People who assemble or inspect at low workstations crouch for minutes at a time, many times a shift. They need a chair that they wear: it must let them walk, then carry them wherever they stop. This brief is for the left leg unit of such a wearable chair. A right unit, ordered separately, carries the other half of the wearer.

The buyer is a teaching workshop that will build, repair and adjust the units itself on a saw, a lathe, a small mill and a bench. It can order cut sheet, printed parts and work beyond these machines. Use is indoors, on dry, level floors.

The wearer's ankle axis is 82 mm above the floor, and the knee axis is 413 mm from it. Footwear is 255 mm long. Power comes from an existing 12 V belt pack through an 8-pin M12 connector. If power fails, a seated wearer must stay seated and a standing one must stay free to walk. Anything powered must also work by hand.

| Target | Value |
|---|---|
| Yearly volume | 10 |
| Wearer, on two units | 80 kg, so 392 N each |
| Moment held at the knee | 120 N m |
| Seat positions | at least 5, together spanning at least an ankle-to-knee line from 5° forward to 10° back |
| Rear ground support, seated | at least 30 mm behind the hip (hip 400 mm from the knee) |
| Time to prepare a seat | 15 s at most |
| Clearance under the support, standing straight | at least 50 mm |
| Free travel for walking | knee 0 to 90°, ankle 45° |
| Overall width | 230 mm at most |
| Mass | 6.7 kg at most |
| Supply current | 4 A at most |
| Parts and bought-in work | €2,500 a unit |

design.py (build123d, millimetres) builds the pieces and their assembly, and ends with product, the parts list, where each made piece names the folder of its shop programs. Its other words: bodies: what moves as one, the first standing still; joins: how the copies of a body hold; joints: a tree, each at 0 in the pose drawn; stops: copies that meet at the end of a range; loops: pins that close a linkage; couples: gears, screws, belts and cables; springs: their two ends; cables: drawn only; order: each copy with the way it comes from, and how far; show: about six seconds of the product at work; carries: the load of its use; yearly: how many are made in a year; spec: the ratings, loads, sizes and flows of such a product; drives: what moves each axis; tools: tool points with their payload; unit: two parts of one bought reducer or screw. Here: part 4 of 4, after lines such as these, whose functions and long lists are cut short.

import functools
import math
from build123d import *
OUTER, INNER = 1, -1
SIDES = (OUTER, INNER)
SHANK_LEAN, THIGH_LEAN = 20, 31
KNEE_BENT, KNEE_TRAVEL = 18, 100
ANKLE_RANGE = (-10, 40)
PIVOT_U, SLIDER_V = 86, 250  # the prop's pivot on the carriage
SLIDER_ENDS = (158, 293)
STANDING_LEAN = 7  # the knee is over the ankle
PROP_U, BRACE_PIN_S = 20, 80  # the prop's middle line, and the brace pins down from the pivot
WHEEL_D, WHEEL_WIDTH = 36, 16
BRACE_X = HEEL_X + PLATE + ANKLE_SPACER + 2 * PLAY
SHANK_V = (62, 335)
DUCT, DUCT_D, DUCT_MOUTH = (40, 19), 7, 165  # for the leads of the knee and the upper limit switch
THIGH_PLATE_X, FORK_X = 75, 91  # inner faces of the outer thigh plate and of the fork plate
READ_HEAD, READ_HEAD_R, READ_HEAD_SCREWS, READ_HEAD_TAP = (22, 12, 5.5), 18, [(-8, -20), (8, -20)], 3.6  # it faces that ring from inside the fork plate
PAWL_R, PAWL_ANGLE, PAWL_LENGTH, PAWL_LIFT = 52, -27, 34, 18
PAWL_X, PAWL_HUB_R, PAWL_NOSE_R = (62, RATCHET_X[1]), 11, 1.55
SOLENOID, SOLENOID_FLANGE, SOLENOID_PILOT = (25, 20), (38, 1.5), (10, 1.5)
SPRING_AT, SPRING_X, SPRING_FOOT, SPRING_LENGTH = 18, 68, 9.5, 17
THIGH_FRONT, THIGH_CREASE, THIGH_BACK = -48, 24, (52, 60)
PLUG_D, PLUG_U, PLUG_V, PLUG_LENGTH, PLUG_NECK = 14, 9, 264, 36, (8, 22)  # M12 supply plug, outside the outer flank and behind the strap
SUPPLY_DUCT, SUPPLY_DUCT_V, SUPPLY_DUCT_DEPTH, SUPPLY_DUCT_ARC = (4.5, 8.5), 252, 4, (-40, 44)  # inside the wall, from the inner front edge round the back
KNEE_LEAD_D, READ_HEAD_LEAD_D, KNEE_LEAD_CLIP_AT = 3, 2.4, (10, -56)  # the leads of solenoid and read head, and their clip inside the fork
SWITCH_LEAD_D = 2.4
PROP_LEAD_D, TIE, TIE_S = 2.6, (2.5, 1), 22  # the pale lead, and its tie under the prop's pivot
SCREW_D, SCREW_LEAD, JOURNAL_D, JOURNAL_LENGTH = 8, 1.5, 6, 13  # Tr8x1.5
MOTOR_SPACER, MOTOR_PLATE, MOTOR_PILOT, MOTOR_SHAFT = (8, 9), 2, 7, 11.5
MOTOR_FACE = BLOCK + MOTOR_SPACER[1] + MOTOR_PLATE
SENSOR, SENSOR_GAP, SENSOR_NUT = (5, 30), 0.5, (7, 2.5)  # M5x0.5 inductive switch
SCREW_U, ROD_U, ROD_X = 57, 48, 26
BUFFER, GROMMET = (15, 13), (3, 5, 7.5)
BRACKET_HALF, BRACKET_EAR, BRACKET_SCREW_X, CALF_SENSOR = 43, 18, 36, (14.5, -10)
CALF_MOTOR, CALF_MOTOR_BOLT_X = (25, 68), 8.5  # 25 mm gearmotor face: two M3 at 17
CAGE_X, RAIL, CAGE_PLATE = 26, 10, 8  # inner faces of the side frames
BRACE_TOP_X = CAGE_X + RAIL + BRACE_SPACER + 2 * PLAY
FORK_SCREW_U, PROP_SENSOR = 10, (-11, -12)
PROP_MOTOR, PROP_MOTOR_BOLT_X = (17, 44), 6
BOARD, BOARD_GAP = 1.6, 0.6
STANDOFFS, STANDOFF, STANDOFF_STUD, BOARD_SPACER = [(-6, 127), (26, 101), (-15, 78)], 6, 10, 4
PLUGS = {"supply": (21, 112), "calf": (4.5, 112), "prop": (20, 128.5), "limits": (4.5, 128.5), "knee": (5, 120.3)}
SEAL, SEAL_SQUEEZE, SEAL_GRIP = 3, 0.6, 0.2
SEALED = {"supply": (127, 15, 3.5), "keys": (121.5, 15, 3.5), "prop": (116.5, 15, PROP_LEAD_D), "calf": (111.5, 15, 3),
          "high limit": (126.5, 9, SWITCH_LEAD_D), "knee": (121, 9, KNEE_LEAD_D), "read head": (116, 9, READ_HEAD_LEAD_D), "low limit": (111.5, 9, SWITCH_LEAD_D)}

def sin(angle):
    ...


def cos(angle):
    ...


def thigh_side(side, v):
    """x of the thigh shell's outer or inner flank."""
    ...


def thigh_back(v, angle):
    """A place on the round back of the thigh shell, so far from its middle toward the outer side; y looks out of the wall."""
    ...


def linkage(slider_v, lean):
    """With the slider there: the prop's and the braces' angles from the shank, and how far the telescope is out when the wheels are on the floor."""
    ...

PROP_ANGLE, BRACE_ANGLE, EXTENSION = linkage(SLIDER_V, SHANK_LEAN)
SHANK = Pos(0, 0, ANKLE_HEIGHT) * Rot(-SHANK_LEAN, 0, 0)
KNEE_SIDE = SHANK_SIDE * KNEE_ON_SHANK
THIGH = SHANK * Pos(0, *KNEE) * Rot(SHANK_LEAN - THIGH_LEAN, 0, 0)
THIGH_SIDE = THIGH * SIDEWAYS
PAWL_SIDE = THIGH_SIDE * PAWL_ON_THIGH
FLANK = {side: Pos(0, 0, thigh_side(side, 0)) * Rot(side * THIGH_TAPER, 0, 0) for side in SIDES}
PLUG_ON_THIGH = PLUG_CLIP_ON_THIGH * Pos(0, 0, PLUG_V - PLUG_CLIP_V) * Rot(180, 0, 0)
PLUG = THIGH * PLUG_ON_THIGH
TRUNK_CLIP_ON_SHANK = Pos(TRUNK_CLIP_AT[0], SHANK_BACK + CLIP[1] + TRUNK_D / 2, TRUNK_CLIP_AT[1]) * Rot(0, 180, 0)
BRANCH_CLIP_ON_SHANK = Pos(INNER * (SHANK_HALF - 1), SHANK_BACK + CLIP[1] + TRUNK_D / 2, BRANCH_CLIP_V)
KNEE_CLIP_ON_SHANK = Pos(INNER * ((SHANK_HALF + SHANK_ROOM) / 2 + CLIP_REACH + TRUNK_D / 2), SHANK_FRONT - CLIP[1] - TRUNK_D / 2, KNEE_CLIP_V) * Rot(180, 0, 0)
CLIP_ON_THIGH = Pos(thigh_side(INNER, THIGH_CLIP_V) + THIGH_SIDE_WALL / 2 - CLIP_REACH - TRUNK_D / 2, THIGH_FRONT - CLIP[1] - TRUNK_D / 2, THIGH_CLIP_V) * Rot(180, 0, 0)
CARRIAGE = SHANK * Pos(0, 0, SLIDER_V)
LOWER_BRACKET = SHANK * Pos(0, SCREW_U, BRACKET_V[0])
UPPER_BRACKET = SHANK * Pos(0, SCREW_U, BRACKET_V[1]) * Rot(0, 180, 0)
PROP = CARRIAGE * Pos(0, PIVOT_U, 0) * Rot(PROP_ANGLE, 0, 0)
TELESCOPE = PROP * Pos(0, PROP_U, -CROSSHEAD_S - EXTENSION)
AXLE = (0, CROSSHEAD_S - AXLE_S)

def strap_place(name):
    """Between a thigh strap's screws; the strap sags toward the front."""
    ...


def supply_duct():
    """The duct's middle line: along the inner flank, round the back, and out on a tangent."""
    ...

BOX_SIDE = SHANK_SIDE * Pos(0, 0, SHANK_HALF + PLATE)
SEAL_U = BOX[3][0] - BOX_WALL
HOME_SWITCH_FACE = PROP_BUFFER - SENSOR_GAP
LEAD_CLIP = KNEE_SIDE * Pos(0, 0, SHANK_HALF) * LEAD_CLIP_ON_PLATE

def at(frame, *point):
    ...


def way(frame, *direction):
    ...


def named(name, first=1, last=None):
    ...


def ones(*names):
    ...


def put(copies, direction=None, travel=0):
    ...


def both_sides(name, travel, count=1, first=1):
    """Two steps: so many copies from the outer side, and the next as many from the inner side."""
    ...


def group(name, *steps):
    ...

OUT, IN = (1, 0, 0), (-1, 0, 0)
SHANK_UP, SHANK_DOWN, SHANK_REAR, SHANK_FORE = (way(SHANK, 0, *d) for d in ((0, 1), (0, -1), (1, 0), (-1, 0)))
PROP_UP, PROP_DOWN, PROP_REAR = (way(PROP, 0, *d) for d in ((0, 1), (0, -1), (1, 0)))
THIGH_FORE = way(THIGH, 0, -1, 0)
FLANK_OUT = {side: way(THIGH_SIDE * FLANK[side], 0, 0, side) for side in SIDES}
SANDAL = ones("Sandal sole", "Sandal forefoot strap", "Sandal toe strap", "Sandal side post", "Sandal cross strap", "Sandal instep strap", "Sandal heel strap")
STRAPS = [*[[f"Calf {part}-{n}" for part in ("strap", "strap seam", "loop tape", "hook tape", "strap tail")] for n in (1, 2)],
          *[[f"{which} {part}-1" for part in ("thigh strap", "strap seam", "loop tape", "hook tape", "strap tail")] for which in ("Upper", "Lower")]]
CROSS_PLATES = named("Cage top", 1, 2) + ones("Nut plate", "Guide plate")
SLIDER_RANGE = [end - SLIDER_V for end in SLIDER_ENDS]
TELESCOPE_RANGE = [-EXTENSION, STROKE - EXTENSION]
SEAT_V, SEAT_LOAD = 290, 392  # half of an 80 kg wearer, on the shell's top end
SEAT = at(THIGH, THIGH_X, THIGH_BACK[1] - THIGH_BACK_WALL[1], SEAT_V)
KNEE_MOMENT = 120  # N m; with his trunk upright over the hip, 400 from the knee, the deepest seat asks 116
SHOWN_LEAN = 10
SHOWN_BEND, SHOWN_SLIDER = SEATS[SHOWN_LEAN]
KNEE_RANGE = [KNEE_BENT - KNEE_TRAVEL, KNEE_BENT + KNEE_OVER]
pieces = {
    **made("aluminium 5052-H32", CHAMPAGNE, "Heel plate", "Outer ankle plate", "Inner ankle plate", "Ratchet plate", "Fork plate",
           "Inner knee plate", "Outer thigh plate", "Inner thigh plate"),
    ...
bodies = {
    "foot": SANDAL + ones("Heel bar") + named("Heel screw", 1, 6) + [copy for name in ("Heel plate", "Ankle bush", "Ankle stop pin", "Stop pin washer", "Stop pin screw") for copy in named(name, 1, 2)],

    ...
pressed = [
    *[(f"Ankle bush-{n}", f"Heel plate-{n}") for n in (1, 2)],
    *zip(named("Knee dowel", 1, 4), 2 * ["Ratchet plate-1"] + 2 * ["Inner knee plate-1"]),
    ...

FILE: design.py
joins = [  # the strips are bedded in epoxy
    *[[*pair, "press"] for pair in pressed],
    *[[strip, "Shank shell-1", "glue"] for strip in named("Shank strip", 1, 2)],
    *[[strip, "Thigh shell-1", "glue"] for strip in ones("Outer thigh strip", "Inner thigh strip")],
    *[[*pair, "sew"] for web, stitches, loops, hooks, tail in STRAPS for pair in ((stitches, web), (loops, web), (hooks, tail))],
    ["Cable seal-1", "Outer ankle plate-1", "glue"],
    ["Knob guard-1", "Pawl solenoid-1", "glue"],
    ["Knee magnet ring-1", "Knee bush-1", "glue"],
    ["Bearing cap-1", "Actuator bracket-2", "glue"],
    *[[pad, "Thigh shell-1", "glue"] for pad in named("Thigh pad", 1, 2)],
    ["Heel bar-1", "Sandal sole-1", "glue"],
    ["Plug clip-1", "Supply plug-1", "clamp"],
    ["Cable tie-1", "Side frame-2", "tie"],
    ["Grommet-1", "Calf motor plate-1", "snap"],
]


def hinge(name, on, moves, frame, point=(0, 0, 0), axis=OUT, **more):
    return {"name": name, "type": "hinge", "on": on, "moves": moves, "at": at(frame, *point), "axis": axis, **more}


joints = [
    hinge("ankle", "foot", "shank", SHANK, range=ANKLE_RANGE, lifted=True, holds_by="hand"),  # the wearer's leg holds it, or seated the prop; it turns with the prop folded
    hinge("knee", "shank", "thigh", THIGH, range=KNEE_RANGE, after={"pawl": PAWL_LIFT}, holds_by=["Pawl-1", "Ratchet wheel-1"]),  # the pawl blocks bending only
    hinge("pawl", "thigh", "pawl", PAWL_SIDE, (0, 0, PAWL_X[1]), range=[0, PAWL_LIFT]),  # lifted, the solenoid is at its end; the rest of its stroke is spare, so that the pawl seats fully
    {"name": "slider", "type": "slide", "on": "shank", "moves": "carriage", "at": at(CARRIAGE, 0, SCREW_U, 0), "axis": SHANK_UP, "range": SLIDER_RANGE},
    hinge("calf screw", "shank", "calf screw", LOWER_BRACKET, axis=SHANK_UP),
    hinge("prop", "carriage", "prop", PROP),
    hinge("outer brace", "shank", "outer brace", SHANK, (BRACE_X, 0, 0)),
    hinge("inner brace", "shank", "inner brace", SHANK, (-BRACE_X, 0, 0)),
    {"name": "telescope", "type": "slide", "on": "prop", "moves": "telescope", "at": at(TELESCOPE, 0, 0, 0), "axis": PROP_DOWN, "range": TELESCOPE_RANGE},
    hinge("prop screw", "telescope", "prop screw", TELESCOPE, axis=PROP_DOWN),
    hinge("outer wheel", "telescope", "outer wheel", TELESCOPE, (WHEEL_WIDTH, *AXLE)),
    hinge("inner wheel", "telescope", "inner wheel", TELESCOPE, (-WHEEL_WIDTH, *AXLE)),
]


def sewn(k, inside):
    """A strap with its seam and its loop tape, closed on the hook tape of its tail."""
    web, stitches, loops, hooks, tail = STRAPS[k]
    return group(f"strap {k + 1}", put(web), {"put": [stitches], "in_place": "threaded"}, put([loops, hooks], inside, 70), put(tail, inside, 70))


def clipped(n, direction):
    return [put(copy, direction, 15) for copy in (f"Trunk clip-{n}", f"Clip washer-{n + 1}", f"Clip screw-{n + 1}")]


order = [
    put("Shank shell-1"),
    put(named("Shank strip", 1, 2), SHANK_UP, 280),
    put(named("Shell insert", 1, 4), SHANK_REAR, 12),
    sewn(0, SHANK_REAR),
    sewn(1, SHANK_REAR),
    put("@strap 1", SHANK_FORE, 60),
    put("@strap 2", SHANK_FORE, 60),
    *[{"put": [f"Strap keeper-{2 * k + n}"], "path": [[-8 * side, 0, 0], [90 * c for c in out]]} for k, side in enumerate(SIDES) for n, out in ((1, SHANK_DOWN), (2, SHANK_UP))],
    *both_sides("Keeper screw", 15, 4),
    *both_sides("Strip spacer", 10, 4),
    *[step for k, (side, plate) in enumerate(zip(SIDES, ones("Outer ankle plate", "Inner ankle plate"))) for step in (
        group(f"ankle {k + 1}", put(plate), put(f"Ankle pin-{k + 1}", (side, 0, 0), 10), put(f"Ankle end washer-{k + 3}", (-side, 0, 0), 10),
              put(f"Ankle end screw-{k + 3}", (-side, 0, 0), 15)),
        put(f"@ankle {k + 1}", (side, 0, 0), 40))],
    *both_sides("Plate screw", 15, 4),
    put(named("Strip spacer", 14, 16), IN, 10),
    group("inner knee", put("Inner knee plate-1"), put(["Inner knee pin-1", *named("Knee dowel", 3, 4)], OUT, 20)),
    put("@inner knee", IN, 30),
    put(named("Plate screw", 9, 11), IN, 15),

    group("calf motor", put("Calf motor plate-1"), put(ones("Calf motor", "Calf motor shaft"), SHANK_DOWN, 15), put(named("Calf motor screw", 1, 2), SHANK_UP, 15)),
    group("carriage", put("Carriage-1"), put(named("Carriage bush", 1, 2), SHANK_UP, 15), put(named("Carriage bush", 3, 4), SHANK_DOWN, 15),
          put("Calf lead nut-1", SHANK_UP, 15), put(named("Nut screw", 1, 2), SHANK_UP, 15)),
    group("upper bracket", put("Actuator bracket-2"), put(["Bearing outer ring-3", "Bearing inner ring-3"], SHANK_DOWN, 10), put("Limit switch-2", SHANK_UP, 35), put("Switch nut-2", SHANK_UP, 10)),
    # The upper bearing is pressed on first, by its inner ring, with the bare screw standing on the anvil. For the collar and the lower bearings the anvil bears on the screw's
    # top end, which stands clear of the bracket until the cap is glued on; so no press goes through the balls of a 626.
    group("calf screw", put("Calf lead screw-1"), put("@upper bracket", SHANK_UP, 25), put(named("Calf guide rod", 1, 2), SHANK_DOWN, 15), put(named("Upper rod screw", 1, 2), SHANK_UP, 20),
          put(named("Buffer", 3, 4), SHANK_DOWN, 210), put("@carriage", SHANK_DOWN, 160), put(named("Buffer", 1, 2), SHANK_DOWN, 25),
          put("Thrust collar-1", SHANK_DOWN, 30), put(ones("Thrust bearing seat", "Thrust bearing race"), SHANK_DOWN, 30),
          put(["Bearing outer ring-1", "Bearing inner ring-1"], SHANK_DOWN, 20), put("Coupling-1", SHANK_DOWN, 15), put("Coupling set screw-1", SHANK_REAR, 10)),
    group("calf actuator", put("Actuator bracket-1"), put("Limit switch-1", SHANK_DOWN, 35), put("Switch nut-1", SHANK_DOWN, 10), put("@calf screw", SHANK_UP, 35),
          put("Bearing cap-1", SHANK_UP, 10), put(named("Motor spacer", 1, 2), SHANK_DOWN, 15), put("@calf motor", SHANK_DOWN, 20), put("Grommet-1", SHANK_DOWN, 80),
          put(named("Lower rod screw", 1, 2), SHANK_DOWN, 30), put("Coupling set screw-2", SHANK_REAR, 12)),
    put("@calf actuator", SHANK_REAR, 30),
    put(named("Bracket screw", 1, 4), SHANK_REAR, 30),

    group("yoke", put("Yoke-1"), put(["Bearing outer ring-2", "Bearing inner ring-2"], PROP_UP, 10), put(named("Bearing retainer screw", 1, 2), PROP_UP, 10)),
    # The yoke's bearing is pressed on by its inner ring, with the bare screw standing on the anvil. The screw is then wound down through its nut into the coupling,
    # whose upper set screw is tightened last.
    group("prop screw", put("Prop lead screw-1"), put("@yoke", PROP_UP, 25), put("Prop screw nut-1", PROP_UP, 15)),
    group("outer wheel", put("Wheel fork-1"), put("Wheel-1", IN, 25), put("Shoulder screw-1", IN, 35), put("Wheel nut-1", OUT, 10)),
    group("inner wheel", put("Wheel fork-2"), put("Wheel-2", OUT, 25), put("Shoulder screw-2", OUT, 35), put("Wheel nut-2", IN, 10)),
    group("telescope", put("Crosshead-1"), put("Limit switch-3", PROP_DOWN, 35), put("Switch nut-3", PROP_DOWN, 20),
          put(ones("Prop motor", "Prop motor shaft"), PROP_DOWN, 30), put(named("Prop motor screw", 1, 2), PROP_UP, 15),
          put("Coupling-2", PROP_UP, 15), put("Coupling set screw-4", PROP_REAR, 20),
          put(named("Prop guide rod", 1, 2), PROP_UP, 15), put(named("Prop rod screw", 1, 2), PROP_DOWN, 30), put(named("Prop buffer", 1, 2), PROP_UP, 180),
          put("@outer wheel", OUT, 40), put("@inner wheel", IN, 40), *both_sides("Fork screw", 15, 2)),
    group("prop", put("Side frame-1"), put(CROSS_PLATES, IN, 20), put("Side frame-2", IN, 20), *both_sides("Cage screw", 20, 6), *both_sides("Prop pivot bush", 15),
          *[{"put": [f"Brace pin-{k + 1}"], "path": [[-24 * side, 0, 0], [50 * c for c in PROP_REAR]]} for k, side in enumerate(SIDES)],
          put(named("Guide bush", 3, 4), PROP_DOWN, 12), put(named("Guide bush", 1, 2), PROP_UP, 150),
          {"put": ["Prop lead nut-1"], "path": [[4 * c for c in PROP_DOWN], [50 * c for c in PROP_REAR]]}, put(named("Nut screw", 3, 4), PROP_DOWN, 45),
          put("@telescope", PROP_DOWN, 200), put(named("Prop buffer", 3, 4), PROP_UP, 30), put("@prop screw", PROP_UP, 200), put(named("Yoke screw", 1, 2), PROP_UP, 35),
          put("Coupling set screw-3", PROP_REAR, 30)),
    put("@prop", SHANK_REAR, 40),
    put(named("Thrust washer", 1, 2), SHANK_REAR, 25),
    *[step for k, side in enumerate(SIDES) for step in (
        put(f"Pivot screw-{k + 1}", (side, 0, 0), 40),
        *[{"put": [f"{name}-{k + 1}"], "path": [[-clear * side, 0, 0], [40 * c for c in SHANK_REAR]]} for name, clear in (("Pivot washer", 12), ("Lock nut", 10))])],

    *both_sides("Ankle thrust washer", 25),
    *[step for k, side in enumerate(SIDES) for step in (
        group(f"heel plate {k + 1}", put(f"Heel plate-{k + 1}"), put(f"Ankle bush-{k + 1}", OUT, 15), put(f"Ankle stop pin-{k + 1}", (-side, 0, 0), 10),
              put(f"Stop pin washer-{k + 1}", (side, 0, 0), 10), put(f"Stop pin screw-{k + 1}", (side, 0, 0), 15)),
        put(f"@heel plate {k + 1}", (side, 0, 0), 30))],
    group("sandal", put(SANDAL), put("Heel bar-1", OUT, 100)),
    put("@sandal", (0, 0, -1), 100),
    *both_sides("Heel screw", 20, 3),
    *both_sides("Ankle spacer", 20),
    *both_sides("Brace spacer", 20),
    *[step for k, side in enumerate(SIDES) for step in (
        group(f"brace {k + 1}", put(f"Brace-{k + 1}"), put(named("Brace bush", 2 * k + 1, 2 * k + 2), (side, 0, 0), 10)),
        put(f"@brace {k + 1}", (side, 0, 0), 30))],
    *both_sides("Brace end washer", 10),
    *both_sides("Brace end screw", 15),
    *both_sides("Ankle end washer", 10),
    *both_sides("Ankle end screw", 15),

    group("pawl", put("Pawl-1"), put("Pawl bush-1", OUT, 15)),
    group("pawl arm", put("Pawl arm-1"), put("Pawl arm pin-1", OUT, 12)),
    group("knee lock", put("Outer thigh plate-1"), put("Knee bush-1", OUT, 25), put("Knee magnet ring-1", OUT, 15), put("Pawl stud-1", OUT, 30), put(ones("Pawl solenoid", "Solenoid shaft"), OUT, 40),
          put(named("Solenoid screw", 1, 4), OUT, 30), put("Release knob-1", OUT, 10), put("Knob guard-1", OUT, 15), put("@pawl", IN, 30), put("Pawl clip-1", way(PAWL_SIDE, 1, 0, 0), 50),
          put("@pawl arm", IN, 20), put("Pawl set screw-1", way(PAWL_SIDE, -1, 0, 0), 60),
          *[{"put": [copy], "path": [[8 * c for c in way(PAWL_SIDE, 0, 1, 0)], [-25, 0, 0]]} for copy in ones("Pawl spring", "Spring seat")], put(named("Spring seat screw", 1, 2), OUT, 20)),
    sewn(2, way(THIGH * strap_place("upper"), 0, 1, 0)),
    sewn(3, way(THIGH * strap_place("lower"), 0, 1, 0)),
    group("thigh", put("Thigh shell-1"), put("Outer thigh strip-1", way(THIGH_SIDE * FLANK[OUTER], 0, -1, 0), 200),
          {"put": ["Inner thigh strip-1"], "path": [[-12 * c for c in FLANK_OUT[INNER]], [100 * c for c in THIGH_FORE]]},
          *both_sides("Strap insert", 10, 4), *[{"put": [pad], "path": [[-10 * side, 0, 0], [80 * c for c in THIGH_FORE]]} for pad, side in zip(named("Thigh pad", 1, 2), SIDES)],
          group("plug", put("Supply plug-1"), put("Plug clip-1", way(PLUG, 1, 0, 0), 20)), *[put(copy, FLANK_OUT[OUTER], 20) for copy in ("@plug", "Clip washer-1", "Clip screw-1")],
          *clipped(1, THIGH_FORE), put("@strap 3", THIGH_FORE, 60), put("@strap 4", THIGH_FORE, 60), *both_sides("Strap clamp", 10, 2), *both_sides("Strap screw", 15, 4),
          put(named("Strip spacer", 17, 24), FLANK_OUT[OUTER], 10), put("@knee lock", OUT, 40), put(named("Plate screw", 12, 13) + named("Thigh plate screw", 1, 6), FLANK_OUT[OUTER], 15)),
    # The knee pin centres the wheel before it is bolted, and the fork plate before it is screwed.
    group("ratchet wheel", put("Ratchet wheel-1"), put("Knee stop pin-1", IN, 35)),
    group("ratchet", put("Ratchet plate-1"), put(named("Knee dowel", 1, 2), IN, 15), put("Knee pin-1", IN, 60), put("@ratchet wheel", OUT, 60), put(named("Ratchet bolt", 1, 4), IN, 20),
          put("Lead clip-1", OUT, 15), put("Lead clip screw-1", OUT, 15)),
    put(named("Strip spacer", 9, 13), OUT, 10),
    put("@ratchet", OUT, 30),
    put("@thigh", OUT, 60),
    group("fork plate", put("Fork plate-1"), put("Knee read head-1", IN, 10), put(named("Read head screw", 1, 2), IN, 15)),
    put("@fork plate", OUT, 40),
    put(named("Fork plate washer", 1, 5), OUT, 10),
    put(named("Fork plate screw", 1, 5), OUT, 22),
    put("Knee washer-1", OUT, 15),
    put("Cross pin-1", way(KNEE_SIDE, -1, 0, 0), 50),
    put("Knee thrust washer-1", IN, 15),
    group("inner thigh plate", put("Inner thigh plate-1"), put("Inner knee bush-1", IN, 10)),
    put("@inner thigh plate", IN, 25),
    put(named("Plate screw", 14, 15), FLANK_OUT[INNER], 15),
    put("Knee end washer-1", IN, 10),
    put("Knee end screw-1", IN, 15),

    put(named("Board spacer", 1, 3), OUT, 12),
    put("Driver board-1", OUT, 15),
    put(named("Standoff", 1, 3), OUT, 15),
    put("Cable seal-1", OUT, 25),
    *clipped(2, SHANK_REAR),
    *clipped(3, SHANK_REAR),
    *clipped(4, SHANK_FORE),
    {"put": ["Cable tie-1"], "in_place": "tied"},
    put("Driver cover-1", OUT, 25),
    put(named("Cover screw", 1, 3), OUT, 15),
]


def marks_of(*legs, lane=(0, 0)):
    """A cable's way through legs (body, frame, points). With a lane it lies so far beside and over that line; beside is at first toward the shank's top."""
    marks = [(body, Vector(at(frame, *point))) for body, frame, points in legs for point in points]
    spots, aside, through = [spot for _, spot in marks], Vector(SHANK_UP), []
    for (body, spot), before, after in zip(marks, spots[:1] + spots, spots[1:] + spots[-1:]):
        ahead = sum((step.normalized() for step in (spot - before, after - spot) if step.length), Vector()).normalized()
        if any(lane):
            aside = (aside - ahead * aside.dot(ahead)).normalized()
        through.append([body, [round(c, 1) for c in spot + aside * lane[0] + aside.cross(ahead) * lane[1]], [round(c, 3) for c in ahead]])
    return through


def cable(name, *stretches, finish="black rubber"):
    """From its plug on the board through the cover's seal, and on along these stretches of marks."""
    (u, v), (seal_v, height, d) = PLUGS[{"keys": "supply", "read head": "knee", "low limit": "limits", "high limit": "limits"}.get(name, name)], SEALED[name]
    inside = [(u, v, PLUG_TOP), (SEAL_U - 2, seal_v, height), (SEAL_U, seal_v, height), (SEAL_U + SEAL, seal_v, height)]
    return {"d": d, "finish": finish, "through": [mark for stretch in (marks_of(("shank", BOX_SIDE, inside)), *stretches) for mark in stretch]}


def through_clip(place):
    return [tuple((place * Pos(0, 0, z)).position) for z in (-7, 0, 7)]


def up_the_duct(k, behind=0):
    x, u = DUCT[0] + 1.5 * k, DUCT[1] + behind
    return [(62, 43, 128 - 3 * k), (50, 46, 144 - 3 * k), (x, u + 22, DUCT_MOUTH - 5), (x, u + 12, DUCT_MOUTH + 12), (x, u + 1, DUCT_MOUTH + 33), (x, u, 230), (x, u, SHANK_V[1] - 20), (x, u, SHANK_V[1] + 1)]


def round_the_thigh(lane):
    """Into the duct under the upper strap, round the shell's back, and up into the plug; the two cables lie one above the other."""
    (flank, _), (_, crease, _), *_ = supply_duct()
    v, (start, end), plug = SUPPLY_DUCT_V + lane, SUPPLY_DUCT_ARC, PLUG_ON_THIGH.position
    mouth = [(flank + 1, THIGH_FRONT - 4 - lane, 220), *[(flank, THIGH_FRONT + 20 - (24 + lane) * cos(a), SUPPLY_DUCT_V - 24 + (24 + lane) * sin(a)) for a in (5, 30, 60, 88)]]
    back = [tuple((thigh_back(v, angle) * Pos(0, -SUPPLY_DUCT_DEPTH, 0)).position) for angle in range(start, end + 1, 7)]
    rise = PLUG_V - SUPPLY_DUCT_V
    curl = [(plug.X - short * cos(end), plug.Y + short * sin(end), plug.Z - (rise - lane) * cos(a)) for a in (0, 30, 60, 90) for short in [rise - (rise - lane) * sin(a)]]
    return [*mouth, *[(flank, u, v) for u in (THIGH_FRONT + 32, crease - 12, crease - 5)], (flank + 1, crease - 0.5, v), *back, *curl]


PLUG_TOP = BOARD_SPACER + BOARD + 9.5
SENSOR_TAIL = BUFFER[1] - SENSOR_GAP - SENSOR[1]
TRUNK = [(64, 46, 121), (51, 45, 112), *through_clip(TRUNK_CLIP_ON_SHANK), (34, 48, 46), (8, 60, 29), (-30, 76, 36), (-66, 92, 56), (-78, 95, 105), (-75, 80, 152), (-60, 50, 178),
         *through_clip(BRANCH_CLIP_ON_SHANK)]
TRUNK_TO_KNEE = [(-61, 24, 220), (-62, -2, 240), (-62, -28, 280), *through_clip(KNEE_CLIP_ON_SHANK)[::-1], (-68, -46, 356), (-79, -64, 392)]
TRUNK_ON_THIGH = [(-79, -36, 22), *[(thigh_side(INNER, v) + 4.5, THIGH_FRONT - 4.4, v) for v in (70, 106, 135)], *through_clip(CLIP_ON_THIGH)[::-1]]
SERVICE_LOOP = {"shank": [(-59, 45, 214), (-70, 55, 226), (-79, 72, 236)], "prop": [(-74, -2, -9), (-58, -3, -11), (-43, -7, -10.5), (-34, -6.8, -12.5)]}
LEAD_ON_RAIL = [(-CAGE_X - RAIL / 2, -(RAIL + PROP_LEAD_D) / 2, -TIE_S - s) for s in (-4, 0, 4)]
PROP_MOTOR_CAP = -MOTOR_PLATE - PROP_MOTOR[1] + 5

# Supply: 12 V, or 14.4 V when full, from the belt pack (four LiFePO4 cells with their protection board, a 5 A fuse for each leg, a latching stop switch in the plus lead, two keys,
#   a seven-way seat selector, a lamp and a sounder), through the M12 plug to J1, 7 ways; 3.7 A at most. The stop switch cuts all three drives, and nothing changes its state:
#   the screws lock themselves, a lifted pawl stays up and a loaded one stays hooked. Without power a coin in the knob works the pawl, and a 3 mm key winds either screw.
# 12 V rail: fuse F1, 4 A, and diode D1 on the board. 3.3 V rail: regulator U2, 100 mA, for the controller U1, the tilt sensor U6, both encoders and the sensors of pawl and knee.
# Calf motor, limited to 2 A: H-bridge U3, plug J2, 6 ways, which also takes its encoder; black lead.
# Prop motor, limited to 0.8 A: H-bridge U4, plug J3, 8 ways, which also takes its encoder and its home switch; pale lead.
#   From the shank's clip to the cable tie it has a loop 120 long, and the slider takes these two 85 apart at most.
#   Below the cable tie this lead is a coiled cord that stretches by the telescope's stroke; it is drawn straight
# Pawl solenoid, pulses of 0.7 A either way: H-bridge U5, plug J4, 6 ways at a finer pitch, which also takes its angle sensor and the knee's read head. Both leads climb
#   the shell's duct and are clipped inside the fork; the solenoid's loops round the front of the knee's bush, where the thigh plate never comes.
# The slider's two limit switches: 12 V, inputs of U1, plug J5, 4 ways. The keys, and this leg's own line READY: J1, second cable of the pair.
# READY: Q2 feeds it from this leg's 12 V only while U1 drives Q1, and the pack pulls it down. U1 pulses it: at 10 Hz when the prop is set, at 100 Hz when the pawl is seated too.
#   A steady line, as from a pulled plug, a blown fuse, a broken or shorted core, a halted U1, a stalled drive or a low battery, means not ready.
#   The pack reads the two legs' lines apart: amber when both pulse, green and a beep when both pulse fast, and red with a long tone if one stops.
# Sitting: the sit key sends the selector's seat as so many pulses. While the wearer stands, knees free and eased for the forward seats, both motors run together
#   for 13 s at most, to that seat's encoder counts. Nothing feels for the floor: the counts end 4 mm or more short of the telescope's buffers,
#   and a stall only pauses the drive and is never taken for set. At amber he sits down, and the wheels land when the shank has that seat's lean, which U6 confirms.
#   When the read head shows the knee within one tooth of that seat's bend, U1 drops the pawl, which hooks as he settles.
#   As he rises the pawl clicks over, and U1 lifts it; the walk key folds the prop only when the knee is within 20 degrees of straight.
cables = [
    *[cable(name, marks_of(("shank", SHANK, TRUNK + TRUNK_TO_KNEE), ("thigh", THIGH, TRUNK_ON_THIGH), lane=(lane, 0)), marks_of(("thigh", THIGH, round_the_thigh(lane))))
      for name, lane in (("supply", 1.75), ("keys", -1.75))],
    cable("prop", marks_of(("shank", SHANK, TRUNK), lane=(0, 2.2)),
          marks_of(("shank", SHANK, SERVICE_LOOP["shank"]), ("prop", PROP, [*SERVICE_LOOP["prop"], *LEAD_ON_RAIL, (-31, -13, -55), (-30, -20, -110), (-28, -22, -170)]),
                   ("telescope", TELESCOPE, [(-26, -52, 0), (-12, -36, -26), (-1, -18, PROP_MOTOR_CAP), (0, -PROP_MOTOR[0] / 2, PROP_MOTOR_CAP)])), finish="#b9c0b0 rubber"),
    cable("calf", marks_of(("shank", SHANK, [(66, 42, 113), (54, 46, 106), (46, 56, 80), (30, SCREW_U + 2, 48), (CALF_MOTOR[0] / 2, SCREW_U, 43)]))),
    cable("low limit", marks_of(("shank", SHANK, [(61, 42, 114), (50, 50, 106), (36, 52, 92), (20, 47, 90)]), ("shank", LOWER_BRACKET, [(*CALF_SENSOR, -MOTOR_FACE - 4), (*CALF_SENSOR, SENSOR_TAIL)]))),
    cable("high limit", marks_of(("shank", SHANK, [*up_the_duct(-1), (32, 26, 348), (5, 42, 351)]),
                                 ("shank", UPPER_BRACKET, [(CALF_SENSOR[0] - 2, CALF_SENSOR[1], SENSOR_TAIL - 8), (*CALF_SENSOR, SENSOR_TAIL)]))),
    cable("knee", marks_of(("shank", SHANK, up_the_duct(1)), ("shank", KNEE_SIDE, [(43, -80, 48), (39, -66, 58)]), ("shank", LEAD_CLIP, [(READ_HEAD_LEAD_D / 2, 0, z) for z in (-16, -7, 0, 7)]),
                           ("shank", KNEE_SIDE, [(-12, -52, 66), (-25, -41, 78), (-33, -24, 86), (-35, -4, 86)]),
                           ("thigh", THIGH_SIDE, [(-35, 7, 86), (-35, 22, 89)]), ("thigh", PAWL_SIDE, [(0, -SOLENOID[0] / 2, 93)]))),
    cable("read head", marks_of(("shank", SHANK, [(61, 40.5, 118), (49, 44, 130), (42, 49, 146), *up_the_duct(-0.2, 2.2)[2:]]), ("shank", KNEE_SIDE, [(45.5, -79, 47), (41, -64, 57.5)]),
                                ("shank", LEAD_CLIP, [(-KNEE_LEAD_D / 2, 0, z) for z in (-16, -7, 0, 7)]),
                                ("shank", KNEE_SIDE, [(-11, -49.5, 66), (-22.5, -39, 77), (-26, -29, 85), (-22, -20.5, 88), *[(-READ_HEAD[0] / 2 - out, -READ_HEAD_R, FORK_X - 3) for out in (3, 0)]]))),
    {"d": SWITCH_LEAD_D, "finish": "black rubber", "through": marks_of(("telescope", TELESCOPE, [(*PROP_SENSOR, HOME_SWITCH_FACE - SENSOR[1]), (-10, -12.5, -34), (-7, -11, -40), (-4, -7.5, PROP_MOTOR_CAP)]))},
]

product = {
    "name": "Wearable leg chair exoskeleton, left leg",
    "yearly": 10,
    "pieces": pieces,
    "bodies": bodies,
    "joins": joins,
    "joints": joints,
    "stops": [
        *[{"joint": "ankle", "at": end, "between": ["Ankle stop pin-1", "Outer ankle plate-1"]} for end in ANKLE_RANGE],
        *[{"joint": "knee", "at": end, "between": ["Knee stop pin-1", "Outer thigh plate-1"]} for end in KNEE_RANGE],
        *[{"joint": "slider", "at": end, "between": ["Carriage-1", stop]} for end, stop in zip(SLIDER_RANGE, ("Buffer-1", "Buffer-3"))],
        *[{"joint": "telescope", "at": end, "between": pair} for end, pair in zip(TELESCOPE_RANGE, (["Prop buffer-1", "Guide plate-1"], ["Prop buffer-3", "Nut plate-1"]))],
    ],
    "loops": [{"between": [brace, "prop"], "at": at(PROP, side * BRACE_TOP_X, PROP_U, -BRACE_PIN_S), "axis": OUT} for brace, side in zip(("outer brace", "inner brace"), SIDES)],
    "couples": [
        {"follows": "calf screw", "drive": "slider", "ratio": -360 / SCREW_LEAD, "between": ["Calf lead screw-1", "Calf lead nut-1"], "unit": True},
        {"follows": "prop screw", "drive": "telescope", "ratio": 360 / SCREW_LEAD, "between": ["Prop lead screw-1", "Prop lead nut-1"], "unit": True},
    ],
    "springs": [{"copy": "Pawl spring-1", "from": ["pawl", at(PAWL_SIDE, SPRING_AT, SPRING_FOOT, SPRING_X)],
                 "to": ["thigh", at(PAWL_SIDE, SPRING_AT, SPRING_FOOT + SPRING_LENGTH, SPRING_X)]}],
    "drives": [  # the peaks are what the board's current limits give; the motors move the unloaded prop, and the screws alone hold the seated wearer
        {"joint": "slider", "by": ["Calf motor-1", "Calf motor shaft-1"], "rated": 200, "peak": 300, "speed": 10},
        {"joint": "telescope", "by": ["Prop motor-1", "Prop motor shaft-1"], "rated": 60, "peak": 95, "speed": 10},
        {"joint": "pawl", "by": ["Pawl solenoid-1", "Solenoid shaft-1"], "rated": 0.05, "peak": 0.05, "speed": 150},
    ],
    "tools": [{"on": "Thigh shell-1", "at": SEAT, "payload_kg": 40}],
    "carries": [{"on": ["Thigh shell-1"], "newtons": SEAT_LOAD}],
    "cables": cables,
    "order": order,
    "show": [
        {"move": {"pawl": PAWL_LIFT}, "seconds": 0.3},
        {"move": {"ankle": SHANK_LEAN - STANDING_LEAN, "knee": KNEE_BENT, "slider": SLIDER_RANGE[1]}, "seconds": 1.4},  # the wearer stands, and the prop folds away
        {"move": {"slider": SHOWN_SLIDER - SLIDER_V, "telescope": SLIDER_ENDS[1] - SHOWN_SLIDER - EXTENSION}, "seconds": 1.7},  # he picks a seat, and both motors run
        {"move": {"telescope": linkage(SHOWN_SLIDER, SHOWN_LEAN)[2] - EXTENSION}, "seconds": 0.5},  # the prop is set, with its wheels just off the floor
        {"move": {"ankle": SHANK_LEAN - SHOWN_LEAN, "knee": KNEE_BENT - SHOWN_BEND}, "seconds": 1.7},  # he sits down, and the wheels land
        {"move": {"pawl": 0}, "seconds": 0.4},  # the knee's sensor drops the pawl at that seat's tooth
    ],
    "spec": {"grams": 6700, "volts": 12, "loads": [
        {"joint": "knee", "newton_metres": KNEE_MOMENT},
        {"on": "Thigh shell-1", "newtons": round(1000 * KNEE_MOMENT / SEAT_V), "way": way(THIGH, 0, 1, 0), "at": SEAT},
    ]},
}
